Visit note: robotics teaching network, six labs

They want a full-size walking humanoid robot for motion research and open days. They plan on 30 a year, shared among the labs and their partner schools, and will repair the robots themselves with hand tools and a shelf of spares.

What they need:
- Height 1.6 m, so that people read it as a person. Mass 37 kg without its battery.
- It walks, squats, climbs 180 mm steps, waves, shrugs, bows and turns to look. The thigh must rise 110° from hanging and the knee must fold 125°. The bow is 25°, held for a few seconds.
- Each arm holds 2 kg at full stretch for as long as the robot stands.
- Their soft bumpers and test tools have an M8 female thread, and go on the ends of the arms. No hands.
- The controller must know how much weight each foot carries, and where on the sole.
- 48 V battery on board, changed in 15 minutes. A failed joint drive is changed in half a day.
- Stop by a button on the body and by radio, stop category 1 to IEC 60204-1. Losing the radio must also stop it.

Each lab has a hoist with two straps, which end in hooks of 10 mm stock. The robot hangs there whenever it is off, so it may go limp without power. It works on level floors in dry halls, always behind a barrier.

It has to look finished, with smooth pale surfaces, because visitors photograph it. Cables may show.

Money: they can pay if we build one for EUR 70,000 or less, all parts and labour included. They will not pay for tooling up front.

How it is driven, built and bought is open.

**Design reasoning**

**Weight on one leg**

The legs decide this robot, so I start there. I allow 41 kg ready to run, of which 9.7 kg is each leg, plus 4 kg in the hands. Standing on one leg, the hip's roll axis carries trunk and payload (25.6 kg) at 87 mm and the hanging leg (9.7 kg) at 186 mm: (25.6 × 0.087 + 9.7 × 0.186) × 9.81 = 40 N m, for as long as it stands. On a step or in a squat with the thigh level, the weight falls about 250 mm behind the knee. One leg then needs 41 × 9.81 × 0.25 = 100 N m at the knee, two legs half that each. The hip gets the rest of the thigh's length: 35 × 9.81 × 0.138 = 47 N m.

An arm is 238 + 243 = 481 mm from shoulder to tool. The payload asks 2 × 9.81 × 0.481 = 9.4 N m, and the arm's own 2.8 kg adds about 4.6, so 14 N m at the shoulder.

The height adds up as 64 mm from floor to ankle, 428 shin, 388 thigh, 168 to the waist, 380 to the neck and 172 to the crown: 1,600 mm.

**Twenty-nine joints, four sizes**

The gestures need six axes in each leg, three in the waist, two in the neck and six in each arm, one of which lifts the shoulder for the shrug. Twenty-nine different drives would sink both the cost and the spares shelf, so I make one kind of module in four sizes.

A low-ratio planetary gear is tougher against shocks, but 126 N m through 10:1 asks 12.6 N m of the motor. A strain wave gear of 80:1 asks 1.6, so the motor stays 70 mm across. I take strain wave sets with frameless motors, a hollow shaft and the driver board behind the motor.

| Size | Across, mm | Rated / peak, N m | Where |
|---|---|---|---|
| Large | 90 | 45 / 126 | hip roll, hip pitch, knee |
| Medium | 62 | 22 / 52 | thigh twist, ankle, waist, shoulder lift, pitch and roll |
| Small | 55 | 10 / 33 | arm twist, elbow |
| Mini | 43 | 3.5 / 9 | neck, forearm twist |

Hip roll needs 40 of its 45. Hip pitch holds a straight leg out with about 30; its 47 on a step is just over the rating, for a moment. The shoulder needs 14 of 22. The lift axis sits 107 mm further in and needs about 19 of 22. Elbow and arm twist need 2 × 9.81 × 0.243 = 4.8 plus the forearm's own weight, against 10. A tool on the forearm's axis asks almost nothing of its twist, and the head weighs too little to matter.

There are no brakes. The robot hangs when it is off, and 29 brakes would cost mass that I don't have.

**Hip, knee and ankle**

At the hip, roll and pitch cross in one point. The roll module sits behind, and a plate in front carries a second bearing 117 mm ahead of the first, because any tilt in a single bearing shows 880 mm lower at the sole. The twist axis lies 15 mm behind the pitch axis, so that the raised thigh clears the pelvis. The L-shaped yoke between them is 15 mm thick in its upright leg.

A large module on the knee's axis is the simple answer. It puts a 90 mm drum at the knee and 0.77 kg of bought parts where the leg swings fast. I move it 174 mm up into the thigh and drive the shin through a crank and a lever, both 57 mm, and a link. As a parallelogram this passes the full torque at every angle. Crank and link are 20° apart at either end of the 140° travel, so the link sees 126 / (0.057 × sin 20°) = 6.5 kN. That is the price: the module needs a larger crossed roller bearing, 50 × 80 × 13, and the outer needle bearing of the knee takes 6.46 × 49.5 / 38 = 8.4 kN against a static 12.

At the ankle I again keep drives off the joint. Two medium modules in the calf push two rods to a heel lever of 40 mm, and a small cross gives pitch and roll. Together they give 44 N m rated and 104 peak in pitch. The full 441 N on the front load cells, 126 mm ahead, asks 56, which is over the rating and only for short spells. In roll, 22 / 0.04 = 550 N a rod over 27 mm gives 15 N m; the weight on the edge of the sole, 30 mm out, asks 13. At 58° of pitch the lever shrinks to 53%, but so does the crank's. The torque stays, and the force in a rod rises to 52 / (0.04 × 0.53) = 2.5 kN at peak, against 6.8 for its rod ends. The M6 screw that holds a rod end on its crank stands out on one side, though, and sees 2.5 kN × 7 mm = 17 N m there. Until that is put right and tested, peak torque is barred at every angle: even in mid-travel, 52 / 0.04 × 0.007 = 9.1 N m makes 850 N/mm² on the screw's core, before tightening and fatigue. At the end of travel, 17 N m makes 1,600 N/mm², over the 1,200 of the strongest class, so the crank must become a fork that holds the screw at both ends, and so must the heel lever, where the screw stands out just as far; their room in the calf and at the heel has to be worked out.

The waist works the same way, with 38 mm levers and a yaw module below. At its stops a rod sees 52 / (0.038 × sin 29°) = 2.8 kN at peak, on the same one-sided screws, so its cranks and levers must become forks too, for which I still have to find room beside the waist's cross. Each foot stands on a tread plate that bears on four load cells, whose readings give the weight and its place as long as that lies between them.

**Thirty a year**

The skeleton is 7075 aluminium, milled from plate and block. Castings would need patterns for a few dozen pieces of each. Cranks, link and crosses are 42CrMo4, where the force sits on a small section. Housings and shafts are turned, and the battery tray is laser-cut and bent. Torso sides are drilled alike front and back, so one piece serves left and right.

The covers come in 19 shapes. Even at EUR 6,000 a mould, 19 × 6,000 / 30 is EUR 3,800 a robot in the first year, and the customer pays no tooling. They are printed in PA12 with 2 mm walls and painted. The face is tinted polycarbonate, drawn hot over a simple form, whose cost goes into the robots' price.

Bought are reducers, motors, bearings, rod ends, load cells, battery, contactor, computer and cameras.

**Power, stop and cables**

The 48 V, 9 Ah pack stands in the chest. Ten fused branches leave a board on the back and run from driver to driver, with plugs at both ends of each lead, so a limb comes off by unplugging. The shoulder leads, and one of the three at each hip's pitch joint, pass through the modules' hollow shafts; the others loop outside, which the barrier and the dry hall allow. The stop button, the radio, its loss or a lost heartbeat opens the contactor after 1 s, in which the robot crouches. With no brakes it then goes limp on its feet, beside whoever pressed the button. So each robot comes with a lock for the barrier's gate, which has a radio transmitter of its own. Asking it to open stops the robot, and it lets go 5 s later: 1 for the crouch and 4 to sink to the floor, which is to be tested. While the gate is open the robot can't start, unless a key at the lock is turned, and that is allowed only with the hoist's straps hooked in and nearly taut. Straps catch a fall, but not a blow or a hand caught in an open joint, so the key must also bring in reduced speed and an enabling switch that is held. The model has the lock and its transmitter, but not yet the key, the 5 s delay or that switch. The straps go on and off while it sits limp in an armchair, whose back must leave the button free; getting up and sitting down by itself is to be tested.

**Building and servicing**

Modules are built on the bench first. Then come the pelvis with its hip drives, legs, waist, torso, arms and head, and last the battery and the trunk's covers. The straps hook into two eyes on the shoulder links, each good for 100 kg. Unpowered, the straps pull the shoulders up until a metal stop holds them at 26°.

**Check against the brief**

- Height: met, 1,600 mm.
- Walking and gestures: missed until the forks at ankles and waist are worked out. The axes are there, to be tested.
- Looks: pale painted covers in front, but shins and arms stay open behind. The customer has to judge.
- Mass: missed. My tally is 41.1 kg with the 2.05 kg battery, so 39 kg without it, 2 kg over. It has to be weighed, and the forks and new load cells will add a little. Thinner frames could save the 2 kg, but cost stiffness that the hip yoke already lacks: would just over 39 kg do for you?
- 2 kg an arm, held: met on torque, 14 and 19 N m against 22. Heating is to be tested.
- Thigh and knee: met, 125° and 140° of travel where you ask 110° and 125°.
- 180 mm step: missed until the forks at the ankles are worked out. The knee needs 100 N m against a peak of 126, to be tested. Knees are rated 45, so deep squats and steps are for short spells.
- Bow: missed until the forks at the waist are worked out. The range is 30°. With both payloads I estimate 32 N m on each waist drive, over its rated 22 but under its peak of 52. A few seconds are to be tested.
- M8 tools: met, by a stud on each wrist.
- Hooks: met, the eyes are 15.4 mm inside and the hooks 10 mm thick.
- Foot load: missed near the sole's edge, where the weight lies outside the four cells and the tread tips. Between them, to be tested: I expect the tread to bend 0.3 mm in its gap of 1. The cells must read pull as well as push and be screwed to the tread, so that it can't tip; their size is open, and so is how far sideways force and the tread's bending upset their readings.
- Stop category 1: provided for, to be tested.
- Battery change: six screws and a plug, with the chest cover still on its camera's cable. To be timed. Joint change: to be timed.
- Repair with hand tools: drives come out whole, by hex screws and plugs. Pressed and glued parts, such as the knee's pin, don't, so they must lie on the shelf ready fitted; that list of spares has yet to be drawn up.
- No tooling up front: met, there are no moulds, and the face's form is in the price.
- EUR 70,000: not costed, so still open. Bought parts, milling, printing and labour must be priced before release. Four module sizes, printed covers and shared left and right pieces serve it.

Two more weak spots. I expect the hip yoke to spring by about a quarter of a degree on one leg, which the controller must correct. And the ratings of the reducers, and of the larger roller bearings at knee drive, thigh twist and waist yaw, are my own estimates, which their makers must confirm.

The model that follows still has one-sided cranks and levers at ankles and waist, load cells that read only push, and a gate lock without its key, delay and enabling switch. I can't release it for building until all three are put right and the robot is priced. The mass waits for your answer.

design.py (build123d, millimetres) builds the pieces and their assembly, and ends with product, the parts list, where each made piece names the folder of its shop programs. Its other words: bodies: what moves as one, the first standing still; joins: how the copies of a body hold; joints: a tree, each at 0 in the pose drawn; loops: pins that close a linkage; couples: gears, screws, belts and cables; cables: drawn only; order: each copy with the way it comes from, and how far; show: about six seconds of the product at work; yearly: how many are made in a year; spec: the ratings, loads, sizes and flows of such a product; drives: what moves each axis; tools: tool points with their payload; balances: it walks, flies, swims or balances. Part 1 of 5:

FILE: design.py
"""Bipedal humanoid, 1.6 m and 39 kg without its battery: 29 strain wave joints in a milled skeleton under printed covers.

The robot looks along -y and +x is its left. Each link has its origin on its own axis and is drawn upright, for the left side.
"""
import functools
import math
from bisect import bisect
from collections import defaultdict
from dataclasses import dataclass, replace
from itertools import accumulate

from build123d import *


X, Y, Z = Vector(1, 0, 0), Vector(0, 1, 0), Vector(0, 0, 1)
ORIGIN = Vector(0, 0, 0)
FAR = 400  # beyond any piece

# ---- Skeleton
HIP_X = 87  # centre line to hip roll axis
THIGH_X, THIGH_Y = 12, 15  # hip to the leg's own axis, which lies behind it so that the raised thigh clears the pelvis
THIGH = 388
SHIN = 428
ANKLE_Z = 64  # over the floor
WAIST_Y, WAIST_Z = 22, 168  # waist cross, from the hips
GIRDLE_X, GIRDLE_Z = 50, 278  # girdle pivot, from the waist cross
GIRDLE = 107
UPPER_ARM = 238
FOREARM = 243  # elbow to the ball's centre
NECK_Y, NECK_Z = 26, 380  # neck pitch axis, from the waist cross
BALL_D = 45

POSE = {"neck yaw": 7,
        "left hip roll": 1.5, "left hip pitch": -1, "left thigh twist": 4,
        "right hip roll": 1.5, "right hip pitch": -1, "right thigh twist": 4,
        "left girdle lift": 24, "left shoulder roll": -6, "left shoulder pitch": 0, "left arm twist": -16, "left elbow": 35,
        "right girdle lift": 22, "right shoulder roll": -2, "right shoulder pitch": 0, "right arm twist": -9, "right elbow": 23}

# ---- Fits and fasteners
SLIP = 0.03  # pilots and pins that slide in, off the shaft
BOND = 0.04  # play of a bonded seat
RING_BOND = 0.02  # of a steel bearing ring bonded into aluminium, where warmth would loosen a press fit
PRESS = 0.03  # interference of a pressed pin or bush
HEAVY_PRESS = 0.04  # of the knee's cheek pin
CLOSE = 0.02  # play of a dowel in its reamed hole, of a flexspline's pilot and of a ground pivot
UNDER = 0.02  # by which the hole of a pressed dowel is reamed small
NIP = 0.03  # by which a roller bearing's rings are clamped before the faces beside them meet
RING_PRESS = 0.008  # of a dowel, or of a bearing ring against a shoulder
RING_SLIP = 0.01  # of a roller bearing that slides on and is clamped
LIP_SQUEEZE = 0.3
LEAD_IN = 0.4
END_PLAY = 0.2  # beside a cross or a link's eye
JOINT_GAP = 1  # between the two links of a joint
PILOT_DEPTH = 1.5  # of an output flange in its link
WALL = 2  # covers
PITCH = {2.5: 0.45, 3: 0.5, 4: 0.7, 5: 0.8, 6: 1, 8: 1.25}
TAP_DRILL = {2.5: 2.05, 3: 2.5, 4: 3.3, 5: 4.2, 6: 5, 8: 6.8}
CLEARANCE = {2.5: 2.9, 2.9: 3.4, 3: 3.4, 4: 4.5, 5: 5.5, 6: 6.6, 8: 9}
CAP, BUTTON, TAPPING = "ISO4762", "ISO7380", "TAPPING"
HEADS = {  # across, high, key, counterbore
    (CAP, 2.5): (4.5, 2.5, 2, 5), (CAP, 3): (5.5, 3, 2.5, 6.2), (CAP, 4): (7, 4, 3, 8.2), (CAP, 5): (8.5, 5, 4, 9.5), (CAP, 6): (10, 6, 5, 11),
    (BUTTON, 2.5): (4.7, 1.5, 1.5, 5.2), (BUTTON, 3): (5.7, 1.65, 2, 6.2), (BUTTON, 4): (7.6, 2.2, 2.5, 8.2), (BUTTON, 5): (9.5, 2.75, 3, 10.2),
    (BUTTON, 6): (10.5, 3.3, 4, 11), (BUTTON, 8): (14, 4.4, 5, 15), (TAPPING, 2.9): (5.6, 2.2, 1.5, 6.2)}
SCREW_LENGTHS = (6, 8, 10, 12, 16, 20, 25, 30, 35, 40, 45, 50, 55, 60, 65)


@dataclass
class Screws:
    """Like screws: where their heads bear, the way they point, and how much they clamp."""
    kind: str
    d: float
    length: float
    grip: float
    way: Vector
    spots: list


def ring_of(circle, count, z):
    """Spots on a bolt circle, symmetric about both axes."""
    turns = [2 * math.pi * (k + 0.5) / count for k in range(count)]
    return [(circle / 2 * math.cos(t), circle / 2 * math.sin(t), z) for t in turns]


@dataclass(eq=False)
class Connector:
    """A standard socket and its plug, both long in y. A tall plug ends in a moulded boot, which its cable leaves by the top or a side."""
    name: str
    series: str
    long: float
    wide: float
    heights: tuple  # over the board: the socket's floor, its rim, and the plug's top
    pins: list  # x, y, across


def micro_fit(name, poles):
    return Connector(name, f"Micro-Fit 3.0, {poles} poles, 5 A each", 1.5 * poles + 3.7, 7.4, (3, 10, 24),
                     [(x, 3 * k - 0.75 * (poles - 2), 0.7) for x in (-1.5, 1.5) for k in range(poles // 2)])


def jst_ph(name, poles):
    return Connector(name, f"JST PH, {poles} poles, 2 A", 2 * poles + 1.9, 4.5, (1.5, 6, 8), [(0, 2 * k + 1 - poles, 0.5) for k in range(poles)])


BUS = Connector("Bus", "XT30 (2+2), 15 A, 30 A for a minute", 14, 5.5, (2.5, 8, 16), [(0, 4.2, 2), (0, -0.8, 2), (-1, -4.8, 0.6), (1, -4.8, 0.6)])
SPUR = jst_ph("Spur", 4)
PACK = Connector("Battery", "QS8, 110 A", 26, 13, (0, 12, 38), [(0, -6, 8), (0, 6, 8)])
BUS_CABLE, SPUR_CABLE, MAIN_CABLE = 4.2, 3, 6  # two FEP cores of 1 mm2 and a pair; four cores of 0.25 mm2; one silicone core of 10 mm2
BUS_HOLE = 1.8  # for the tail of a power pin
SOCKET_WALL, SOCKET_GAP, SPUR_ANGLE = 0.6, 0.5, -60
PLUG_PASS = 16  # a hole that a bus plug goes through


@dataclass(eq=False)
class Module:
    """One size of joint module. z = 0 is the face of the link on its output, and z runs back through reducer and motor to the cap."""
    name: str
    d: float
    ties: tuple  # circle, thread and count of the screws that hold the module on its link
    pilot: float  # of the output flange, in H7
    bolts: tuple  # circle, thread, count, length and grip of the output's screws
    dowel: tuple  # diameter and length of the two pins that take the torque into the link
    case_dowel: float  # length of the two that take it from the circular spline to seat and housing
    closing: tuple  # thread and length of the two screws that keep the module shut off its link
    roller: tuple  # crossed roller bearing: bore, outside, width
    lip: float  # that this bearing stops on
    gear: tuple  # frame size, ratio, cup length, tooth width
    motor: tuple  # stator outside, stack, length over the windings, stator bore, rotor bore
    ball: tuple  # rotor bearings: number, bore, outside, width
    tube: tuple  # cable tube: outside, wall
    web: float  # housing's front wall and cap's flange
    dome: float  # cap's raised middle
    bus: tuple  # its sockets for power and bus, from the rim inward
    spur: bool  # it has a fused socket for a small load
    torque: tuple  # motor rated, then the joint's rated and peak, N m
    speed: float  # degrees a second
    grams: tuple  # circular spline, flexspline, wave generator, stator, rotor, roller bearing
    cup_circle: float = 0  # of the flexspline's own screws and dowels, where the output's circle would leave its diaphragm too narrow
    base: object = None  # a heavy module has the reducer, motor and driver of this size, behind a larger roller bearing that goes in from the front

    def __post_init__(self):
        self.core = self.base or self
        self.clamped = not self.base and self.roller[0] > 30  # its roller bearing is too wide for a rim on the flexspline
        self.z_roller = 0 if self.base else JOINT_GAP + self.lip
        self.z_cup = self.z_roller + self.roller[2] + (self.lip if self.base else 0)
        self.z_seat = self.z_cup if self.base else JOINT_GAP  # front of the wall that the tie screws hold
        self.z_gear = self.z_cup + self.gear[2]
        self.z_case = self.z_gear + self.gear[3]
        self.z_ball = self.z_case + 1
        self.seal = self.ball[3] - 2
        self.z_boss = self.z_ball + self.seal + 2 * self.ball[3] + 1
        self.z_winding = self.z_ball + self.web + 0.5
        self.z_stack = self.z_winding + (self.motor[2] - self.motor[1]) / 2
        self.z_rotor_end = self.z_stack + self.motor[1] + 1
        self.z_rings = self.z_winding + self.motor[2] + 0.5
        self.z_board = self.z_rings + 2
        self.z_spigot = self.z_board + BOARD_T + O_RING * (1 - O_RING_SQUEEZE)
        self.z_rear = self.z_spigot + 0.6
        self.z_flange = self.z_rear + self.web
        self.z_end = self.z_flange + self.web + 0.4
        self.pitch_d = 2.54 * self.gear[0]
        self.board_d = self.motor[0] + 1
        self.room = min(self.dome - 2.4, self.board_d - 3.4)  # inside the cap
        outermost = lambda c: round(math.sqrt((self.room / 2 - 0.2) ** 2 - (c.long / 2) ** 2) - c.wide / 2, 1)
        self.sockets = {port: (c, outermost(c) - k * (c.wide + SOCKET_GAP), 0) for k, (port, c) in enumerate(zip(("outer", "inner"), self.bus))}  # kind, radius, angle
        self.sockets |= {"spur": (SPUR, outermost(SPUR), SPUR_ANGLE)} if self.spur else {}
        self.bridge_r = 0.77 * (self.room / 2 - 0.2)
        self.lead_spots = [Vector(self.bridge_r - LEAD_OFFSET[0], LEAD_OFFSET[1]).rotate(Axis.Z, angle) for angle in BRIDGE_ANGLES]
        circle, d, count, length, grip = self.bolts
        self.dowel_spots = [Vector(way * circle / 2, 0) for way in (1, -1)]
        self.dowel_out = 4.5 if self.dowel[0] > 2 else 2.5
        self.dowel_seat, self.dowel_join = (self.dowel[0] - UNDER, "press") if self.dowel[0] > 2 else (self.dowel[0] + SLIP, "glue")  # no reamer is under 2
        self.output_screws = Screws(BUTTON, d, length, grip, Z, ring_of(circle, count, -PILOT_DEPTH - grip))
        circle, d, count, length, grip = self.core.bolts
        circle, self.cup_turn = (self.cup_circle, CUP_TURN) if self.cup_circle else (circle, 0)
        self.boss, self.spigot = circle + 2 * d + 0.5, self.tube[0] + 3  # the flexspline's, and the flange's that centres it
        self.z_cup_top = self.z_cup + grip
        self.cup_spots = [Vector(way * circle / 2, 0) for way in (1, -1)]
        if self.cup_circle and self.clamped:
            length, grip = 12, grip + CLAMP_SUNK
        self.cup_screws = Screws(BUTTON, d, length, grip, -Z, ring_of(circle, count, self.z_cup_top))
        self.hub_d, self.retainer_d = self.roller[0] + 6, self.roller[1] + 10  # what clamps the inner and the outer ring of a heavy bearing
        self.retainer_screws = Screws(BUTTON, 2.5, 6, RETAINER_T, Z, ring_of(self.roller[1] + 5, 12, -RETAINER_T))
        circle, d, count = self.ties
        reach = lambda grip: next(n for n in SCREW_LENGTHS if n >= grip + 1.25 * d)
        grip = self.z_flange - self.z_gear
        self.seat_screws = Screws(CAP, d, reach(grip), grip, -Z, ring_of(circle, count, self.z_flange))
        grip = self.z_flange - self.z_seat
        self.nose_screws = Screws(CAP, d, reach(grip), grip, Z, ring_of(circle, count, self.z_seat))
        self.case_spots = [Vector(way * circle / 2, 0) for way in (1, -1)]
        self.case_out = (self.case_dowel - self.gear[3]) / 2
        between = 180 - 360 / count
        self.closing_screws = Screws(CAP, *self.closing, self.z_flange - self.z_case, -Z,
                                     [Vector(circle / 2, 0, self.z_flange).rotate(Axis.Z, way * between) for way in (1, -1)])


# ---- Joint modules
BOARD_T = 1.2
O_RING, O_RING_SQUEEZE = 1, 0.2  # the cord that holds a driver board down
BRIDGE_ANGLES, LEAD_OFFSET, LEAD_HOLE = (60, 122, 184), (3.2, 0.4), 1.5  # half bridges from the socket; a winding's lead inward and aside from its bridge
DRIVE_FLAT = 0.4  # depth of the two flats that turn a wave generator, and of the one that clocks a stator
THROUGH_CABLE = ("hip pitch", "girdle lift", "shoulder pitch", "shoulder roll")
CHAIN_ENDS = ("thigh twist", "ankle crank", "elbow", "waist yaw", "right waist crank")  # their inner socket takes the end plug of the bus
SPURS = ("girdle lift", "elbow", "upper ankle crank")  # they feed a neck module, the forearm's, and the foot's amplifier
FEET = {"thigh twist": 10, "arm twist": 11, "forearm twist": 10, "neck yaw": 11}  # thickness under a module that stands on its cap
SCREW_WAY, PLUG_ROOM = 11, 1.5  # open slots in such a foot: width for a closing screw, and room round the plugs
FOOT_DOWEL = 10  # length of the pin from the housing through the cap into that foot
CUP_TURN = -18  # puts a flexspline's own holes between those of the output
CUP_DOWEL, DIAPHRAGM = 12, 0.2
CLAMP_SUNK, CLAMP_LIP = 2.5, 1.5  # a clamp ring: inside its roller bearing, and, on the large size, behind it
RETAINER_T, TIE_WELL = 2, 5.8
READER_HIGH, READER_GAP = 1.05, 0.75  # the optical reader under a driver board, and its gap to the code disc
LARGE = Module("Large", 90, (83, 4, 6), 50, (34, 5, 6, 10, 4.5), (4, 22), 20, (3, 35), (60, 76, 8), 2.5, (25, 80, 8, 9), (70, 10, 20, 50, 40),
               (6803, 17, 26, 5), (12, 1), 2, 74, (BUS, BUS), False, (0.75, 45, 126), 260, (230, 70, 110, 195, 72, 95))
MEDIUM = Module("Medium", 62, (56, 3, 6), 35, (27, 4, 6, 8, 3.5), (3, 12), 16, (2.5, 30), (35, 51, 8), 1.5, (17, 100, 6.5, 6), (50, 10, 17, 35, 26),
                (6701, 12, 18, 4), (8, 0.5), 1.5, 49, (BUS, BUS), True, (0.31, 22, 52), 300, (85, 19, 40, 98, 40, 55), cup_circle=18.5)
SMALL = Module("Small", 55, (49, 3, 4), 28, (18.5, 3, 6, 8, 3.5), (3, 20), 16, (2.5, 30), (25, 41, 8), 1.5, (14, 100, 6, 5), (42, 10, 16, 29, 22),
               (6701, 12, 18, 4), (8, 0.5), 1.5, 42, (BUS, BUS), True, (0.17, 10, 33), 240, (60, 17, 24, 72, 24, 44))
MINI = Module("Mini", 43, (38, 2.5, 4), 18, (13, 2.5, 4, 6, 2.5), (2, 14), 12, (2.5, 25), (20, 31, 5), 1.5, (11, 100, 4.5, 4), (32, 6, 12, 22, 16),
              (678, 8, 12, 3.5), (5, 0.5), 1.5, 32, (SPUR,), False, (0.05, 3.5, 9), 240, (28, 8, 12, 30, 9, 15))
MODULES = (LARGE, MEDIUM, SMALL, MINI)
# Thigh twist and waist yaw carry a whole limb's bending: both hip drives at their peak tilt the bearing with 159 N m, and it bears 322.
TWIST = replace(MEDIUM, name="Twist", base=MEDIUM, pilot=38, bolts=(30, 5, 6, 10, 4.5), roller=(38, 62, 12), lip=3.5, grams=(*MEDIUM.grams[:5], 150))
# The knee's link pulls with 6.5 kN at most, 20 before the bearing's middle: that counts as 10.4 kN, and it bears 20.9.
KNEE = replace(LARGE, name="Knee", base=LARGE, dowel=(4, 24), roller=(50, 80, 13), lip=0.5, grams=(*LARGE.grams[:5], 270))
HEAVY_RATINGS = {TWIST: 12.9, KNEE: 20.9}  # static, kN
CLAMP_SCREWS = Screws(BUTTON, 3, 6, 2.3, -Z, ring_of(52, 8, LARGE.z_cup - CLAMP_SUNK + 2.3))


def mount(at, back, clock):
    """Where a module lies: the middle of its output face, the way to its cap, and the way to its first dowel."""
    return Plane(origin=at, x_dir=clock, z_dir=back)


CLIP_T, CLIP_W, CLIP_SPACER = 1.2, 10, 12


@dataclass
class Clip:
    """A P-clip for a cable of d: it stands on its plane, with the cable along y and the screw at +x."""
    d: float
    at: Plane
    spacer: float = 0  # under it

    def screws(self, *hands):
        spot = self.at.from_local_coords((8 + self.d / 2, 0, 2 * CLIP_T))
        return Screws(BUTTON, 4, 8 + self.spacer, 2 * CLIP_T + self.spacer, -self.at.z_dir, [(hand * spot.X, spot.Y, spot.Z) for hand in hands or [1]])


# ---- Pelvis and hips
CRADLE_IN, CRADLE_FRONT, CRADLE_BACK, CRADLE_R = 46, 52, 54, 30
HIP_FACE = 40  # hip roll axis to the pitch output
HIP_ROLL = mount((0, CRADLE_BACK, 0), Y, -X)
HIP_PITCH = mount((HIP_FACE, 0, 0), -X, Z)
HIP_BEARING, HIP_FLOAT = (6802, 15, 24, 5), 0.5  # it floats on its trunnion
BOW_Y = (-60, -53)  # the front plate that steadies both roll axes
PIVOT_CAP = (13, 38, 1.5)  # over each hip bearing: hole, outside, thickness
PIVOT_CAP_SCREWS = Screws(BUTTON, 2.5, 6, PIVOT_CAP[2], -Z, ring_of(31, 4, PIVOT_CAP[2]))
PIVOT_CAP_AT = mount((HIP_X, BOW_Y[0], 0), -Y, X)
DECK_TOP, DECK_HALF, DECK_T, DECK_SKIN = 105, 96, 16, 5
DECK_MID = DECK_TOP - DECK_T / 2
WAIST_YAW = mount((0, WAIST_Y, DECK_TOP), -Z, X)
PELVIS_Y = (CRADLE_BACK + JOINT_GAP, CRADLE_BACK + LARGE.z_gear)
DECK_LOBE = WAIST_Y + TWIST.retainer_d / 2  # round the yaw bearing, it reaches into the frame
PELVIS_SCREWS = Screws(CAP, 5, 20, 11, -Y, [(x, PELVIS_Y[0] + 11, DECK_MID) for x in (-84, -44, 44, 84)])
BOW_SCREWS = Screws(BUTTON, 5, 12, 4, Y, [(x, BOW_Y[1] - 4, DECK_MID) for x in (-48, -16, 16, 48)])
DECK_DOWEL = (5, 16)
FRAME_DOWELS, BOW_DOWELS = ([Vector(way * x, y, DECK_MID) for way in (1, -1)] for x, y in ((64, PELVIS_Y[0]), (32, BOW_Y[1])))
DECK_DOWEL_OUT = 6
BUNDLE = 9  # round a leg's three cables
PELVIS_CLIP, YAW_CLIP = Clip(BUNDLE, mount((20, PELVIS_Y[1], 93), Y, -X)), Clip(4, mount((36, PELVIS_Y[1], 49), Y, X))
YOKE_T, YOKE_HALF, YOKE_SHELF, YOKE_ROOT, TWIST_Z = 15, 26, -77, 7.5, -92
HUB_RISE = 4  # lifts a link clear of the screw heads on a nose ring

# ---- Thigh and knee
THIGH_TWIST = mount((0, 0, TWIST_Z), -Z, X.rotate(Axis.Z, 150))  # so that no tie screw stands where the knee crank rises
CRANK_WAY = (20, 6.5)  # the corner of its notch in the thigh frame
KNEE_DRIVE_X, KNEE_DRIVE_Z = 17, -214
KNEE_CRANK, KNEE_CRANK_ANGLE = 57, 20  # behind plumb with the leg straight
KNEE_ARM = Vector(0, math.sin(math.radians(KNEE_CRANK_ANGLE)), -math.cos(math.radians(KNEE_CRANK_ANGLE)))
KNEE_DRIVE = mount((KNEE_DRIVE_X, 0, KNEE_DRIVE_Z), -X, Z)
KNEE_OUTPUT = mount(KNEE_DRIVE.origin, -X, KNEE_ARM)
KNEE_BEARING = ("HK2012", 20, 26, 12)  # one in each cheek
KNEE_CUP_SEAT = KNEE_BEARING[2] - 0.03  # 26 R6, which a drawn cup needs in light metal
KNEE_SEAT, KNEE_PIN_BORE = KNEE_BEARING[1] - PRESS, 12
KNEE_WASHER = (20.2, 32, 0.95)
KNEE_STOPS, KNEE_STOP_R, KNEE_STOP_PIN = (-2, 141), 21, (8, 36)
TONGUE_HALF, TONGUE_R, THIGH_NECK = 12, 27, MEDIUM.d / 2 + 1
SHIN_HALF, CHEEK_OUT, CHEEK_R = 13, 26, 30
THIGH_CLIPS = [Clip(4, mount((way * TONGUE_HALF, -10, -318), way * X, Y)) for way in (1, -1)]
SHIN_CLIP = Clip(SPUR_CABLE, mount((SHIN_HALF, 9.5, -312), X, -Y))
LINK_T, LINK_PIN_D, LINK_EYE_R = 8, 14, 11.5
LINK_X = CHEEK_OUT + 0.5
LINK_OUT = LINK_X + LINK_T + END_PLAY
LINK_WASHER = (6.4, 18, 1.6)
LINK_SCREW = Screws(BUTTON, 6, 10, LINK_WASHER[2], -Z, [(0, 0, LINK_WASHER[2])])  # from a journal's end
CHEEK_PIN_SEAT, CHEEK_PIN_HEAD = 18, (21, 2)
CHEEK_SCREWS = Screws(CAP, 6, 45, 32.5, X, [(-19.5, y, z) for y, z in ((-14, -41), (-16, -66), (4, -66))])
RING_DOWEL = (9, 8)  # round each cheek screw: outside, length

# ---- Shin, ankle and foot
CRANK, CRANK_T = 40, 6
ANKLE_DRIVES = {"upper": mount((-SHIN_HALF - JOINT_GAP, 18, -114), X, Y), "lower": mount((SHIN_HALF + JOINT_GAP, 0, -182), -X, Y)}
ROD_D, ROD_THREAD, ROD_THREAD_L, ROD_ENGAGED = 8, 6, 17, 10
EYE_D, EYE_T, EYE_REACH, EYE_BALL, EYE_WIDE = 18, 5.5, 30, 12.7, 14  # wide-angle rod end M6
FORK_GAP, PRONG_R, KEEL_HALF = 7, 10, 6.5
CROSS_HALF, LUG_T = 20, 8  # ankle and waist crosses, along the roll axis
LUG_IN = CROSS_HALF + END_PLAY
LUG_OUT = LUG_IN + LUG_T
ANKLE_PINS, WAIST_PINS = (10, 6), (16, 10)  # pitch pin, and the roll pin that passes through it
ROLL_PIN_L, SET_SCREWS = 55, {ANKLE_PINS: (4, 6), WAIST_PINS: (6, 8)}
ROLL_STOP = 21.5  # of ankles and waist, before the rod ends bind
SOLE_T, TREAD_T, TREAD_GAP, FOOT_PLATE_T = 2, 7, 1, 7
TREAD_LOW = SOLE_T - ANKLE_Z
PLATE_LOW = TREAD_LOW + TREAD_T + TREAD_GAP
PLATE_TOP = PLATE_LOW + FOOT_PLATE_T
TOE_Y, TOE_SEAM, HEEL_Y, TOE_R, HEEL_R = -165, -74, 58, 30, 20
TOE_PAD = (-15, 15, -127, -78)
LOAD_CELL, LOAD_CELLS = (16, 4), [(way * x, y) for x, y in ((16, -126), (10, 34)) for way in (1, -1)]
LOAD_BUTTON, LOAD_CROWN = 7, 40
LEAD_WAY, LEAD_WAYS = 4, [(way * x, y) for x, y in ((11.5, -122.5), (10.5, 34)) for way in (1, -1)]
AMPLIFIER = (-10, 10, -104, -82)
LOAD_CELL_TOP = PLATE_LOW + LOAD_CELL[1]
GUIDE, GUIDE_HEAD = (4, 5), (7, 3)  # shoulder and head of the tread's screws: across, long
TREAD_CORD = 1.5  # of the O-ring under each head
TREAD_SCREWS = Screws(CAP, 3, GUIDE[1] + 4, GUIDE[1], Z, [(0, y, PLATE_LOW - GUIDE[1]) for y in (-120, 45)])
TREAD_SEAT = PLATE_LOW - GUIDE[1] + TREAD_CORD * (1 - O_RING_SQUEEZE)
KEEL_SCREWS = Screws(BUTTON, 5, 12, 3.5, Z, [(0, y, PLATE_TOP - 3.5) for y in (-48, -14, 20)])
INSTEP_SCREWS = Screws(TAPPING, 2.9, 9.5, 3.5, Z, [(x, -32, PLATE_TOP - 3.5) for x in (-14, 14)])
TOE_SCREWS = Screws(TAPPING, 2.9, 9.5, 3.5, Z, [(x, -100, PLATE_TOP - 3.5) for x in (-20, 20)])

# ---- Waist and torso
EAR_IN, EAR_OUT = 38, 50
WAIST_LEVER = 38  # and its crank, a parallelogram: on the pitch and the roll stop together, crank and rod are still 29 degrees from dead centre
FORK_HALF, FORK_COLLAR = 29, -48
PITCH_STOP, CROSS_TOE = 31.5, (23, 25, -8, -3)  # the cross's toes: from x, out to y, underside, top
FORK_LEDGE = CROSS_TOE[2] * math.cos(math.radians(PITCH_STOP)) - CROSS_TOE[1] * math.sin(math.radians(PITCH_STOP))
WAIST_DRIVE = mount((EAR_IN + CRANK_T, 0, 92), X, Y)
SIDE_X = (WAIST_DRIVE.origin.X + JOINT_GAP, WAIST_DRIVE.origin.X + MEDIUM.z_gear)
SIDE_MID = sum(SIDE_X) / 2
SIDE_HALF, SIDE_TOP = 40, 238
SADDLE_Z = (42, 54)
WAIST_STOP_X, WAIST_STOP_PIN = 28, (6, 20)
WAIST_STOP_SPOTS = [Vector(way * WAIST_STOP_X, -CROSS_HALF, 0) for way in (1, -1)]
GIRDLE_LIFT = mount((0, SIDE_HALF - JOINT_GAP, 0), Y, X)
BACK_Y = GIRDLE_LIFT.origin.Y + MEDIUM.z_gear
BACK_CLIP = Clip(BUNDLE, mount((34, BACK_Y + CLIP_SPACER, 103), Y, -X), CLIP_SPACER)
BREAST_T, TRAY_T, TRAY_BEND, TRAY_HALF, TRAY_TOP = 6, 2.5, 2.5, 94, 204
TRAY_Y = -SIDE_HALF - TRAY_T
BATTERY, BATTERY_Z = (154, 48, 148), 68
BATTERY_BACK = -SIDE_HALF - BREAST_T
BATTERY_Y, BATTERY_FRONT, BATTERY_TOP = BATTERY_BACK - BATTERY[1] / 2, BATTERY_BACK - BATTERY[1], BATTERY_Z + BATTERY[2]
BATTERY_STUD, BATTERY_STUDS = 8, (-42, 24)  # unevenly set, so that it seats one way only
BATTERY_PORT = mount((-15, BATTERY_Y, BATTERY_TOP - PACK.heights[1]), Z, Y)
TRAY_SHELF_HALF, TRAY_FRONT, TRAY_LIP = 58, BATTERY_FRONT - 0.5, 12
HOLDER_X, HOLDER_W, HOLDER_TOP = 40, 16, 238
POWER_BOARD, POWER_BOARD_Z, STANDOFF = (120, 104, 1.6), 178, 6
POWER_BOARD_AT = mount((0, BACK_Y + STANDOFF, POWER_BOARD_Z), Y, -X)
POWER_ROW, FUSE_ROW = 43, 26.5  # from the board's middle to its upper and lower row of sockets, and of their fuses
MAIN_FUSE = (30, 11, 4)  # a MIDI fuse on two solder-in terminals: their pitch, level and hole
BRANCHES = {"trunk": (48, 1), "arm": (40, 1), "hip roll": (40, -1), "hip pitch": (32, -1), "knee": (24, -1)}  # from the middle, row
POWER_PORTS = {  # connector, and its place on the board
    **{f"{side} {name}": (BUS, hand * u, row * POWER_ROW) for side, hand in (("left", -1), ("right", 1)) for name, (u, row) in BRANCHES.items()},
    "charger": (micro_fit("Charger", 2), -52, -45), "computer": (micro_fit("Computer", 12), -12, -39), "contactor": (micro_fit("Contactor", 4), 0, -45),
    "stop": (micro_fit("Stop", 6), 12, -43), "switch": (jst_ph("Switch", 2), 46, -47), "resistor": (micro_fit("Resistor", 8), 54, -43)}
TERMINAL, TERMINAL_PINS = (10, 6.5), (4.435, 1.85)  # REDCUBE WP-THRBU M5: side and height; pitch of its nine pins, and their holes
TERMINAL_ROW, TERMINALS = 25, {"drives": -22.5, "fused": -7.5, "plus": 7.5, "minus": 22.5}
LUG = (10, 1.1, 7, 16)  # DIN 46234 5-10: its ring across and thick, its barrel across, and how far that reaches
LUG_SCREW = Screws(BUTTON, 5, 6, LUG[1], -Z, [(0, 0, LUG[1])])
CONTACTOR_BACK = 26 - SIDE_HALF
CONTACTOR_POLES = {"fused": mount((-8, CONTACTOR_BACK, 182), Y, Z), "drives": mount((8, CONTACTOR_BACK, 182), Y, Z)}
PANEL_Y, PANEL_Z, PANEL_THREAD = 98, 82, 16
PANEL_X = {"Power switch": -48, "Stop button": 0, "Charging socket": 48}
SADDLE_SCREWS = Screws(CAP, 5, 20, 10, -X, [(SIDE_X[0] + 10, y, sum(SADDLE_Z) / 2) for y in (-9.5, 9.5)])
BACK_SCREWS = Screws(CAP, 5, 16, 8, -Y, [(x, SIDE_HALF + 8, z) for x in (-SIDE_MID, SIDE_MID) for z in (150, 226)])
BREAST_SCREWS = Screws(BUTTON, 5, 10, 3, Y, [(x, -SIDE_HALF - 3, 226) for x in (-SIDE_MID, SIDE_MID)])
TRAY_SCREWS = Screws(BUTTON, 4, 10, TRAY_T, Y, [(x, TRAY_Y, z) for x in (-SIDE_MID, SIDE_MID) for z in (128, 196)])
HOLDER_SCREW = Screws(BUTTON, 5, 8, TRAY_T, Y, [(0, BATTERY_BACK - TRAY_T, HOLDER_TOP - 7)])
COMPUTER_SCREWS = Screws(CAP, 3, 10, 5, -Y, [(x, SIDE_HALF + 5, z) for x in (-28, 28) for z in (162, 218)])
CONTACTOR_SCREWS = Screws(BUTTON, 4, 8, TRAY_T, Y, [(x, TRAY_Y, 170) for x in (-14, 14)])
RECEIVER_SCREWS = Screws(BUTTON, 3, 8, TRAY_T, Y, [(x, TRAY_Y, 129) for x in (-24, 24)])
RESISTOR_Y, RESISTOR_Z = 28, 178  # outside the right torso side, in free air and far from the battery
RESISTOR_SCREWS = Screws(BUTTON, 3, 8, 2, X, [(-SIDE_X[1] - 2, RESISTOR_Y, RESISTOR_Z + z) for z in (-38, 38)])
IMU_SCREWS = Screws(CAP, 3, 8, 3, -Z, [(x, -16, SADDLE_Z[1] + 3) for x in (-15, 15)])
BOARD_SCREWS = Screws(BUTTON, 3, 16, STANDOFF + POWER_BOARD[2], -Y,
                      [(x, BACK_Y + STANDOFF + POWER_BOARD[2], POWER_BOARD_Z + z) for x, z in ((-56, 38), (56, 38), (-56, -17), (56, -17), (0, -34))])
LENS_Z, KEYHOLE_D, KEYHOLE_SLOT, KEYHOLE_END, INSET_BACK, LENS_D = 188, 56, 19, 70, -106, 22

# ---- Girdle and arm
SHOULDER_FACE = 46  # pitch output to the shoulder's centre
SHOULDER_PITCH = mount((-SHOULDER_FACE, 0, 0), -X, -Y)
SHOULDER_ROLL = mount((0, 34, 0), -Y, -X)
GIRDLE_SEAT = (GIRDLE - SHOULDER_FACE - MEDIUM.z_gear, GIRDLE - SHOULDER_FACE - JOINT_GAP)
GIRDLE_T, COLLAR_Y, COLLAR_PIN_D = 7, (JOINT_GAP - SIDE_HALF, JOINT_GAP - SIDE_HALF + 5), 6
GIRDLE_STOP, TAIL_R = 26, 5  # the lift at which the collar bone's tail meets the torso's side
TAIL = Vector(SIDE_X[0] - GIRDLE_X - TAIL_R, SIDE_TOP - 6 - GIRDLE_Z)  # its middle at that lift
GIRDLE_DROP, DROP_PIN = -12, (5, 12)  # and the one at which it meets a pin in the breastbone
drop = (TAIL + TAIL.normalized().rotate(Axis.Z, -90) * (TAIL_R + DROP_PIN[0] / 2)).rotate(Axis.Z, GIRDLE_DROP - GIRDLE_STOP)
DROP_SPOTS = [Vector(way * (GIRDLE_X + drop.X), -SIDE_HALF - BREAST_T, GIRDLE_Z + drop.Y) for way in (1, -1)]
COLLAR_SCREWS = Screws(BUTTON, 3, 8, 3, Y, [(sum(GIRDLE_SEAT) / 2, COLLAR_Y[1] - 3, z) for z in (-8, 8)])
EYE_Z = 42  # on the shoulder line, over the robot's centre of mass
EYE_BOLT, OTHER_EYE_BOLT = (Screws(CAP, 6, 9, 0, -way * Z, [(sum(GIRDLE_SEAT) / 2, 0, way * EYE_Z)]) for way in (1, -1))
ARM_PLATE, ARM_HUB_R, SHOULDER_HUB_R, ARM_HALF = 6, 19, 21, 19
ARM_CLIP = Clip(4, mount((0, SHOULDER_ROLL.origin.Y + ARM_PLATE, -39), Y, X))
SMALL_HEADS = 26  # one recess for all the screw heads on a small output
ARM_TWIST = mount((0, 0, -106), -Z, Y)
ELBOW = mount((22, 0, 0), -X, Y)
FOREARM_TWIST = mount((0, 0, -93), Z, -X)
WRIST_HUB_D, WRIST_HUB_L, STEM_D, STUD_L = 25, 18, (40, 25), 14
BALL_FLAT, BALL_RECESS = 19, 3.5  # ball's centre to its seat on the stem, and from there to its insert
STEM_SCREWS = [Screws(BUTTON, 3, 10, 5, -way, [way * (WRIST_HUB_D / 2 + 5) + Z * (FOREARM_TWIST.origin.Z - 12)]) for way in (X, -X)]

# ---- Neck and head
NECK_YAW = mount((0, 0, -50), -Z, X)
NECK_PITCH = mount((20, 0, 0), -X, Y)
NECK_SEAT = NECK_Z + NECK_YAW.origin.Z - MINI.z_flange
NECK_SCREWS = Screws(BUTTON, 4, 12, 4, Y, [(x, SIDE_HALF - 4, 258) for x in (-9, 9)])
THROAT_D, THROAT_Y, THROAT_Z = 41, NECK_Y - MINI.d / 2 - WALL, 309
THROAT_SCREW = Screws(BUTTON, 3, 8, WALL, Y, [(0, THROAT_Y, NECK_SEAT - 7)])
NECK_HUB, HEAD_SHELF = 18, (54, 62)
HEAD_CAMERA_SCREWS = Screws(BUTTON, 3, 8, 5, -Y, [(x, -25, HEAD_SHELF[1] + 25) for x in (-10, 10)])
FACE_Y, FACE_T = -50, 1.5

# ---- Covers: rows of (along, across from, to, deep from, to, fullness, widest line)
DOWNWARD = Plane(origin=ORIGIN, x_dir=-Z, z_dir=-Y)  # rows run down a limb: distance, x, x, behind, in front
FORWARD = Plane(origin=ORIGIN, x_dir=-Y, z_dir=Z)  # rows run to the front: distance, x, x, z, z
BACKWARD = Plane(origin=ORIGIN, x_dir=Y, z_dir=Z)
THIGH_ROWS = [(112, -38, 38, -35, 35, 2.3, 0), (145, -48, 42, -46, 45, 2.8, 0), (185, -60, 44, -54, 54, (3.7, 4.2), 0), (228, -59, 45, -56, 55, (4.2, 4.6), 0),
              (275, -50, 43, -50, 49, (3.2, 4.6), 0), (320, -40, 39, -43, 40, (2.8, 4), 0), (352, -32, 34, -34, 35, 3.2, 0)]
THIGH_RIDGE = (114, 345, 22, -36, 7, 11)  # from and to down the thigh, its x there, height and width
THIGH_BACK_END, THIGH_SLOT_Z, THIGH_SCREW_Z = -272, -340, -166
SHIN_ROWS = [(76, -38, 38, -40, 31, 5, -12), (104, -42.5, 42.5, -40, 35, 7, -12), (145, -43, 43, -40, 38, 7, -12), (190, -43, 43, -40, 38, 7, -12),
             (245, -35, 35, -40, 31, 4.5, -12), (300, -28, 28, -40, 23, 3.5, -12), (350, -20, 20, -40, 17, 4, -12)]
UPPER_ARM_ROWS = [(8, -28, 33, -30, 30, 2.3, 0), (55, -32, 35, -33, 33, 2.3, 0), (105, -32, 34, -33, 33, 2.2, 0), (153, -31, 31, -31, 31, 2.1, 0)]
FOREARM_ROWS = [(22, -22, 34, -26, 26, 2.8, 0), (60, -28, 34, -29, 29, 2.5, 0), (100, -27, 30, -27, 27, 2.2, 0), (152, -22, 23, -22, 22, 2, 0)]
CHEST_ROWS = [(47, -98, 98, 31, 256, 3.4, 143), (56, -99, 99, 30, 257, 3.4, 143), (128, -99, 99, 30, 257, 3.2, 143)]
CHEST_END = (62, "dome")
BACK_ROWS = [(BACK_Y + 2, -83, 83, 56, 244, 5, 150), (PANEL_Y - 14, -83, 83, 58, 243, 5, 150), (PANEL_Y - 5, -80, 80, 62, 240, 5, 150), (PANEL_Y, -76, 76, 67, 235, 5, 150)]
FACE_ROWS = [(38, -68, 68, -25, 170, (2.4, 2.05), 112), (100, -68, 68, -25, 170, (2.4, 2.05), 112)]
FACE_END = (60, "dome")
SKULL_ROWS = [(FACE_Y, -70, 70, -26, 172, (2.4, 2.05), 112), (-36, -70, 70, -22, 172, (2.4, 2.05), 112), (-14, -67, 67, 0, 170, (2.4, 2.05), 110), (58, -63, 63, 16, 166, (2.4, 2), 106)]
SKULL_END = (58, "dome")
FOOT_ROWS = [(-HEEL_Y, -HEEL_R, HEEL_R, PLATE_TOP - 20, -24, 2.8, PLATE_TOP), (-10, -22, 22, PLATE_TOP - 20, -20, 2.6, PLATE_TOP),
             (25, -23.5, 23.5, PLATE_TOP - 20, -19, 2.6, PLATE_TOP), (-TOE_SEAM, -26, 26, PLATE_TOP - 20, -29, 3.4, PLATE_TOP),
             (108, -28.5, 28.5, PLATE_TOP - 20, -34, 3.6, PLATE_TOP), (-TOE_Y, -TOE_R, TOE_R, PLATE_TOP - 20, -39, 3.6, PLATE_TOP)]
PELVIS_TOP, PELVIS_TIP, PELVIS_HALF = 111, -30, 122
PELVIS_COVER_SCREWS = Screws(BUTTON, 3, 8, 3, Y, [(x, BOW_Y[0] - 3, z) for x in (-63, 63) for z in (57, 88)])
WAIST_COVER_Y, WAIST_COVER_TOP = -39, 1
WAIST_COVER_SCREWS = Screws(BUTTON, 3, 8, 3, Y, [(x, -FORK_HALF - 3, FORK_COLLAR + 9) for x in (-20, 20)])
INSERT = (3, 4, 6)  # heat-set: thread, hole, length
CHEST_SCREWS = Screws(BUTTON, INSERT[0], 8, TRAY_T, -Y, [(x, -SIDE_HALF, z) for x in (-88, 88) for z in (132, 186)])
BACK_COVER_SCREWS = Screws(BUTTON, 3, 8, 3, -Y, [(x, BACK_Y + 3, z) for x in (-66, 66) for z in (146, 210)])
THIGH_FRONT_SCREWS = [Screws(BUTTON, 3, 8, 3, Y, [(0, -17, THIGH_SLOT_Z)]), Screws(BUTTON, 3, 8, 3, X, [(-TONGUE_HALF - 3, -18, THIGH_SCREW_Z)])]
THIGH_BACK_SCREWS = [Screws(BUTTON, 3, 8, 3, X, [(-TONGUE_HALF - 3, 18, THIGH_SCREW_Z)]), Screws(BUTTON, 3, 8, 3, -Y, [(0, THIGH_NECK + 3, THIGH_SCREW_Z + 6)])]
SHIN_COVER_SCREWS = [Screws(BUTTON, 3, 8, 3, -way, [way * (SHIN_HALF + 3) + Vector(0, y, z) for y, z in ((-20, -100), (0, -232))]) for way in (X, -X)]
UPPER_ARM_SCREWS = Screws(BUTTON, 3, 12, 7, -X, [(ARM_HALF + 7, 0, z) for z in (-58, -88)])
FOREARM_SCREWS = Screws(BUTTON, 3, 8, 3, -X, [(ELBOW.origin.X + ARM_PLATE + 3, 0, z) for z in (-34, -51)])
SKULL_SCREWS = Screws(BUTTON, 3, 8, 3, -Y, [(x, 23, sum(HEAD_SHELF) / 2) for x in (-12, 12)])


# ---------------------------------------------------------------- Lofted bodies

def section(x, y0, y1, z0, z1, n, mid, slope, side, relief=None):
    """The outline across X at x: y0 to y1 wide at height mid, z0 to z1 high. n: 2 an ellipse, 3 full, 6 nearly square; (above, below) if they differ. Both halves lean in from mid by slope, the draft."""
    y, half, edges = (y0 + y1) / 2, (y1 - y0) / 2, []
    for high, power in zip((z1 - mid, z0 - mid), n if isinstance(n, tuple) else (n, n)):
        if abs(high) < 1e-6:
            edges.append(Edge.make_line((x, y1, mid), (x, y0, mid)))
            continue
        lean = min(slope * abs(high), 0.6 * half)
        turns = [k * math.pi / 400 for k in range(401)]
        rise = [abs(math.sin(t)) ** (2 / power) if 0 < k < 400 else 0 for k, t in enumerate(turns)]
        fine = [Vector(x, y + (half - lean * r) * math.copysign(abs(math.cos(t)) ** (2 / power), math.cos(t)), mid + high * r) for t, r in zip(turns, rise)]
        fine, count = ([p + Z * relief(p.X, p.Y) * r ** 2 for p, r in zip(fine, rise)], 24) if relief else (fine, 12)
        run = [0, *accumulate((b - a).length for a, b in zip(fine, fine[1:]))]
        spots = [(bisect(run, s := run[-1] * k / count) - 1, s) for k in range(1, count)]
        points = [fine[0], *(fine[i] + (fine[i + 1] - fine[i]) * ((s - run[i]) / (run[i + 1] - run[i])) for i, s in spots), fine[-1]]
        ways = [Vector(0, -lean, way * high).normalized() * (run[-1] / count) for way in (1, -1)]
        edges.append(Edge.make_spline(points, ways, parameters=list(range(count + 1)), scale=False))
    return Wire([edges[side < 0], Edge.make_line((x, y0, mid), (x, y1, mid))] if side else edges)


def rounded(s, depth, how):
    """Rows that close the end s over depth: a "dome", a barrel about "y" or "z" (which narrows at its tip, for draft), or "flat" with an edge of that radius."""
    x, y0, y1, z0, z1, n, mid = s
    y, out = (y0 + y1) / 2, []
    for f in (0.12, 0.2, 0.3, 0.4, 0.5, 0.6, 0.7, 0.8, 0.87, 0.93, 0.97, 0.99, 1):
        fy, fz = {"dome": (f, f), "y": (1, f), "z": (f, 1 - (1 - f) ** 4 * 1.3), "flat": (1, 1)}[how]
        edge = abs(depth) * (1 - f) * (how == "flat")
        out.append((x + depth * (1 - math.sqrt(1 - f * f)), y + (y0 - y) * fy + edge, y + (y1 - y) * fy - edge, mid + (z0 - mid) * fz + edge, mid + (z1 - mid) * fz - edge, n, mid))
    return out


def even(rows):
    """Rows at even steps, on curves that pass through the given ones and never overshoot them: a loft through uneven sections bulges."""
    flat = [(*r[:5], *(r[5] if isinstance(r[5], tuple) else (r[5], r[5])), r[6]) for r in rows]
    steps = [math.hypot(b[0] - a[0], max(abs(v - u) for u, v in zip(a[1:5], b[1:5]))) for a, b in zip(flat, flat[1:])]
    rates = [[(v - u) / h for u, v in zip(a, b)] for a, b, h in zip(flat, flat[1:], steps)]
    slopes = [rates[0], *([2 * p * q / (p + q) if p * q > 0 else 0 for p, q in zip(a, b)] for a, b in zip(rates, rates[1:])), rates[-1]]
    out, count = [], min(max(round(sum(steps) / 15), 20), 40)
    for i in range(count):
        s, k = i * sum(steps) / (count - 1), 0
        while k < len(steps) - 1 and s > steps[k]:
            s, k = s - steps[k], k + 1
        t, h = s / steps[k], steps[k]
        r = [(1 + 2 * t) * (1 - t) ** 2 * a + t * (1 - t) ** 2 * h * p + t * t * (3 - 2 * t) * b + t * t * (t - 1) * h * q for a, b, p, q in zip(flat[k], flat[k + 1], slopes[k], slopes[k + 1])]
        out.append((*r[:5], (r[5], r[6]), r[7]))
    return out


def laid(rows, wall, start, end, past):
    rows = [(*r[:5], r[5] if len(r) > 5 else 2.5, r[6] if len(r) > 6 else (r[3] + r[4]) / 2) for r in rows]
    if wall:
        slope = lambda k, i: (rows[min(k + 1, len(rows) - 1)][i] - rows[max(k - 1, 0)][i]) / (rows[min(k + 1, len(rows) - 1)][0] - rows[max(k - 1, 0)][0])
        rows = [(r[0], *(r[i] + wall * math.hypot(1, slope(k, i)) * (1 if i % 2 else -1) for i in range(1, 5)), *r[5:]) for k, r in enumerate(rows)]
    for way, how in ((1, start), (-1, end)):
        first, rest = (rows[0], rows[1:]) if way > 0 else (rows[-1], rows[-2::-1])
        first = (first[0] + way * (wall if how else -past * bool(wall)), *first[1:])
        rows = ((rounded(first, way * max(how[0] - wall, 1), how[1]) if how else [first]) + rest)[::way]
    return even(rows)


def body(rows, wall=0.0, start=None, end=None, side=0, past=1.0, draft=1.5, at=Plane.XY, relief=None):
    """A smooth solid along X through rows (x, y0, y1, z0, z1, n, mid); n and mid may be left off; mid = z0 (a flat bottom) is for solid bodies with square or dome ends only.
    start, end: (depth, "dome", "y", "z" or "flat") closes that end inside the first or last x, round or with an edge radius, and the next row lies further in than depth; None cuts it square and leaves it open.
    With wall: the room inside, which runs past an open end. side: 1 or -1 gives only what lies above or below mid; a room then reaches 1 past it, so that a half shell is the one less the other. at: where X, Y and Z lie. relief(x, y) raises the upper face."""
    rows = [(*r[:6], r[6] - side * bool(wall)) for r in laid(rows, wall, start, end, past)]
    near = [(rows[max(k - 1, 0)], rows[min(k + 1, len(rows) - 1)]) for k in range(len(rows))]
    steep = [min(math.hypot(1, max(abs(b[1] - a[1]), abs(b[2] - a[2])) / (b[0] - a[0])), 4) for a, b in near]
    return Solid.make_loft([at * section(*r, math.tan(math.radians(draft)) * s, side, relief) for r, s in zip(rows, steep)])


# ---------------------------------------------------------------- Sketches and features

def contour(*rounds):
    """The face inside a line drawn anticlockwise round circles (u, v, radius); a negative radius is a hollow, none a corner."""
    rounds = [(Vector(c[0], c[1]), c[2] if len(c) > 2 else 0) for c in rounds]
    runs = []
    for (a, ra), (b, rb) in zip(rounds, rounds[1:] + rounds[:1]):
        heading = math.atan2((b - a).Y, (b - a).X) + math.asin((ra - rb) / (b - a).length)
        out = Vector(math.sin(heading), -math.cos(heading))
        runs.append((a + out * ra, b + out * rb))
    edges = []
    for (start, end), (following, _) in zip(runs, runs[1:] + runs[:1]):
        edges.append(Edge.make_line(start, end))
        if (following - end).length > 1e-6:
            edges.append(Edge.make_tangent_arc(end, end - start, following))
    return Face(Wire(edges))


def outline(*corners):
    """The face inside corners (u, v, radius), each rounded by its radius."""
    points = [Vector(c[0], c[1]) for c in corners]
    if sum(a.cross(b).Z for a, b in zip(points, points[1:] + points[:1])) < 0:
        return outline(*corners[::-1])
    rounds = []
    for k, corner in enumerate(corners):
        radius = corner[2] if len(corner) > 2 else 0
        back, on = (points[k - 1] - points[k]).normalized(), (points[(k + 1) % len(points)] - points[k]).normalized()
        centre = points[k] + (back + on) * (radius / abs(back.cross(on).Z) if radius else 0)
        rounds.append((centre.X, centre.Y, math.copysign(radius, on.cross(back).Z)))
    return contour(*rounds)


def both_sides(*half):
    """Corners or circles of the +u half, from the bottom up, with their mirror images."""
    mirrored = [(-c[0], *c[1:]) for c in half[::-1]]
    return [*half, *mirrored[half[-1][0] == 0:len(half) - (half[0][0] == 0)]]


def oblong(u0, u1, v0, v1, radius=0):
    return outline((u0, v0, radius), (u1, v0, radius), (u1, v1, radius), (u0, v1, radius))


def disc(d, u=0, v=0):
    return Face(Wire.make_circle(d / 2, Plane(origin=(u, v, 0))))


def across(axis, at, face):
    """A face laid square to an axis: its u and v are y and z across "x", x and z across "y", x and y across "z"."""
    return {"x": Plane.YZ.offset(at), "y": Plane.XZ.offset(-at), "z": Plane.XY.offset(at)}[axis] * face


def pad(axis, start, end, face, mode=Mode.ADD):
    extrude(across(axis, start, face), amount=end - start, dir={"x": X, "y": Y, "z": Z}[axis], mode=mode)


def pocket(axis, start, end, face):
    pad(axis, start, end, face, Mode.SUBTRACT)


def turned(profile, at=Plane.XY, mode=Mode.ADD):
    """Revolves a profile of (diameter, z) about the z axis of a plane."""
    section_face = at * (Plane.XZ * Face(Wire.make_polygon([(d / 2, z) for d, z in profile])))
    revolve(section_face, Axis(at.origin, at.z_dir), mode=mode)


def sleeve(bore, outside, z0, z1):
    return [(bore, z0), (outside, z0), (outside, z1), (bore, z1)]


def holes(spots, way, profile, at=Plane.XY, mode=Mode.SUBTRACT):
    """A hole of the profile (diameter, depth) at each spot."""
    points = [(0, profile[0][1]), *profile] + ([(0, profile[-1][1])] if profile[-1][0] else [])
    hole = Solid.revolve(Plane.XZ * Face(Wire.make_polygon([(d / 2, z) for d, z in points])), 360, Axis.Z)
    add([at.location * Plane(origin=spot, z_dir=way).location * hole for spot in spots], mode=mode)


def drilled(spots, way, d, depth, at=Plane.XY):
    holes(spots, way, [(d, 0), (d, depth)], at)


def reamed(spots, way, d, depth, at=Plane.XY):
    """Through holes with a lead-in."""
    holes(spots, way, [(d + 2 * LEAD_IN, 0), (d, LEAD_IN), (d, depth)], at)


def dowelled(spots, way, d, reach, at=Plane.XY):
    """Blind reamed holes for dowels that reach so far in."""
    holes(spots, way, [(d, 0), (d, reach + 1), (0, reach + 1 + 0.3 * d)], at)


def cleared(screws, sunk=0, at=Plane.XY):
    """Clearance holes, with counterbores that reach `sunk` above the heads' seats."""
    bore, clear = HEADS[screws.kind, screws.d][3], CLEARANCE[screws.d]
    holes(screws.spots, screws.way, ([(bore, -sunk), (bore, 0)] if sunk else []) + [(clear, 0), (clear, screws.grip)], at)


def tapped(screws, at=Plane.XY, drill_through=0):
    """Blind threads for the screws; the tap drill may run on through a wall `drill_through` thick."""
    d, core = screws.d, TAP_DRILL[screws.d]
    thread = screws.length + 2 * PITCH[d]
    floor = thread + 2 * PITCH[d]
    end = [(core, screws.grip + drill_through)] if drill_through else [(core, floor), (0, floor + 0.3 * core)]
    holes(screws.spots, screws.way, [(d, screws.grip), (d, thread), (core, thread), *end], at)


def tapped_through(screws, thick, at=Plane.XY):
    holes(screws.spots, screws.way, [(screws.d, screws.grip), (screws.d, screws.grip + thick)], at)


def shifted(plane, by):
    return Plane(origin=plane.origin + Vector(by), x_dir=plane.x_dir, z_dir=plane.z_dir)


def bearing_bore(m):
    """Profile of the H7 seat of a module's roller bearing, with the lip that it stops on. A heavy module's collar has a seat of its own behind that."""
    d, collar = m.roller[1], m.core.roller[1]
    mouth = [(collar, m.z_gear - LEAD_IN), (collar + 2 * LEAD_IN, m.z_gear)]
    if not m.base:
        return [(d - 4, JOINT_GAP), (d - 4, m.z_roller), (d, m.z_roller), *mouth]
    return [(d + 2 * LEAD_IN, 0), (d, LEAD_IN), (d, m.roller[2] - NIP), (collar, m.roller[2] - NIP), *mouth]

def module_seat(m, at, through=False):
    """A module plugs in nose first, clocked by its dowels, and its tie screws draw it home. Where no tap reaches the back, or the wall is thin, threads and dowel holes run through."""
    wall = m.z_gear - m.z_seat
    holes([ORIGIN], Z, bearing_bore(m), at)
    if through:
        drilled(m.case_spots, -Z, m.dowel[0] + CLOSE, wall, at.offset(m.z_gear))
        tapped_through(m.seat_screws, wall, at)
    else:
        dowelled(m.case_spots, -Z, m.dowel[0] + CLOSE, m.case_out, at.offset(m.z_gear))
        tapped(m.seat_screws, at, drill_through={KNEE: 0, TWIST: wall + m.lip + NIP}.get(m, wall))
    if m.base:
        tapped(m.retainer_screws, at)


def module_foot(m, at, thick):
    """A module stands on its cap: a pilot for the dome, a dowel, threads for the tie screws, and open slots for its plugs and its closing screws."""
    recess = m.z_end - m.z_flange + 1.5
    drilled([(0, 0, m.z_flange)], Z, m.dome, recess, at)
    kind, r, _ = m.sockets.get("inner", m.sockets["outer"])
    half = kind.long / 2 + PLUG_ROOM
    slots = [(oblong(r - kind.wide / 2 - PLUG_ROOM, m.d / 2 + 5, -half, half, 4.2), thick)]
    for spot in m.closing_screws.spots:
        slots.append((contour(*((k * spot.X, k * spot.Y, SCREW_WAY / 2) for k in (0.6, m.d / m.ties[0]))), recess))
    for slot, depth in slots:
        extrude(at.offset(m.z_flange) * slot, amount=depth, dir=at.z_dir, mode=Mode.SUBTRACT)
    dowelled(m.case_spots[1:], Z, m.dowel[0] + CLOSE, (FOOT_DOWEL - m.web) / 2, at.offset(m.z_flange))
    tapped(m.nose_screws, at)


def output_hub(m, at, thick, cabled=False):
    """A link on a module's output: H7 pilot, reamed dowel holes, sunk screws, and a bore that lets the plug of a through lead pass."""
    bore = PLUG_PASS if cabled else m.tube[0] - 0.5
    holes([ORIGIN], -Z, [(m.pilot + 2 * LEAD_IN, 0), (m.pilot, LEAD_IN), (m.pilot, PILOT_DEPTH), (bore, PILOT_DEPTH), (bore, thick)], at)
    if thick > 4 * m.dowel[0]:
        dowelled(m.dowel_spots, -Z, m.dowel[0] + CLOSE, PILOT_DEPTH + m.dowel_out, at)
    else:
        drilled(m.dowel_spots, -Z, m.dowel[0] + CLOSE, thick, at)
    cleared(m.output_screws, max(thick - PILOT_DEPTH - m.output_screws.grip, 0), at)


def wells(screw_sets, within):
    """Hollow posts from a cover's wall down to the frame, each with a screw at its bottom."""
    for screws in screw_sets:
        for spot in screws.spots:
            foot = Plane(origin=Vector(spot) + screws.way * screws.grip, z_dir=-screws.way)
            add(Solid.make_cylinder(5, 90, foot) & within)
        holes(screws.spots, screws.way, [(6.6, -90), (6.6, 0), (CLEARANCE[screws.d], 0), (CLEARANCE[screws.d], screws.grip)])


def posts(screws, within):
    """Posts on a cover's inside, with holes for tapping screws or for inserts."""
    for spot in screws.spots:
        foot = Plane(origin=Vector(spot) + screws.way * screws.grip, z_dir=screws.way)
        add(Solid.make_cylinder(4, 90, foot) & within)
        add(Solid.make_cylinder(4, 7, foot))
    d = 2.3 if screws.kind == TAPPING else INSERT[1]
    holes(screws.spots, screws.way, [(d, screws.grip), (d, screws.length + 1)])


# ---------------------------------------------------------------- Joint modules: made pieces

def stator_flat(m, play, mode):
    r = m.motor[0] / 2
    pad("z", m.z_stack, m.z_board, oblong(-r - 0.5, DRIVE_FLAT - play - r, -6, 6), mode)


def make_motor_housing(m):
    """Carries the stator in its bore, clocked by a flat, both rotor bearings in its boss and the driver board on a step."""
    stator, seat, board, pilot = m.motor[0] + BOND, m.ball[2] + RING_BOND, m.board_d + 0.2, m.roller[1]
    floor = m.z_ball + m.web
    with BuildPart() as housing:
        turned([(pilot, m.z_case), (m.d, m.z_case), (m.d, m.z_rear), (board + 0.6, m.z_rear), (board, m.z_rear - 0.3), (board, m.z_board), (stator, m.z_board),
                (stator, m.z_stack), (m.motor[0] - 2, m.z_stack), (m.motor[0] - 2, floor), (seat + 2.5, floor), (seat + 2.5, m.z_boss),
                (seat - 1.5, m.z_boss), (seat - 1.5, m.z_boss - 1), (seat, m.z_boss - 1), (seat, m.z_ball + LEAD_IN),
                (seat + 2 * LEAD_IN, m.z_ball), (pilot, m.z_ball)])
        stator_flat(m, BOND / 2, Mode.ADD)
        cleared(m.seat_screws)
        cleared(m.closing_screws)
        dowelled(m.case_spots, Z, m.dowel[0] + CLOSE, m.case_out, Plane.XY.offset(m.z_case))
        dowelled(m.case_spots[1:], -Z, m.dowel[0], (FOOT_DOWEL - m.web) / 2, Plane.XY.offset(m.z_rear))
    return housing.part
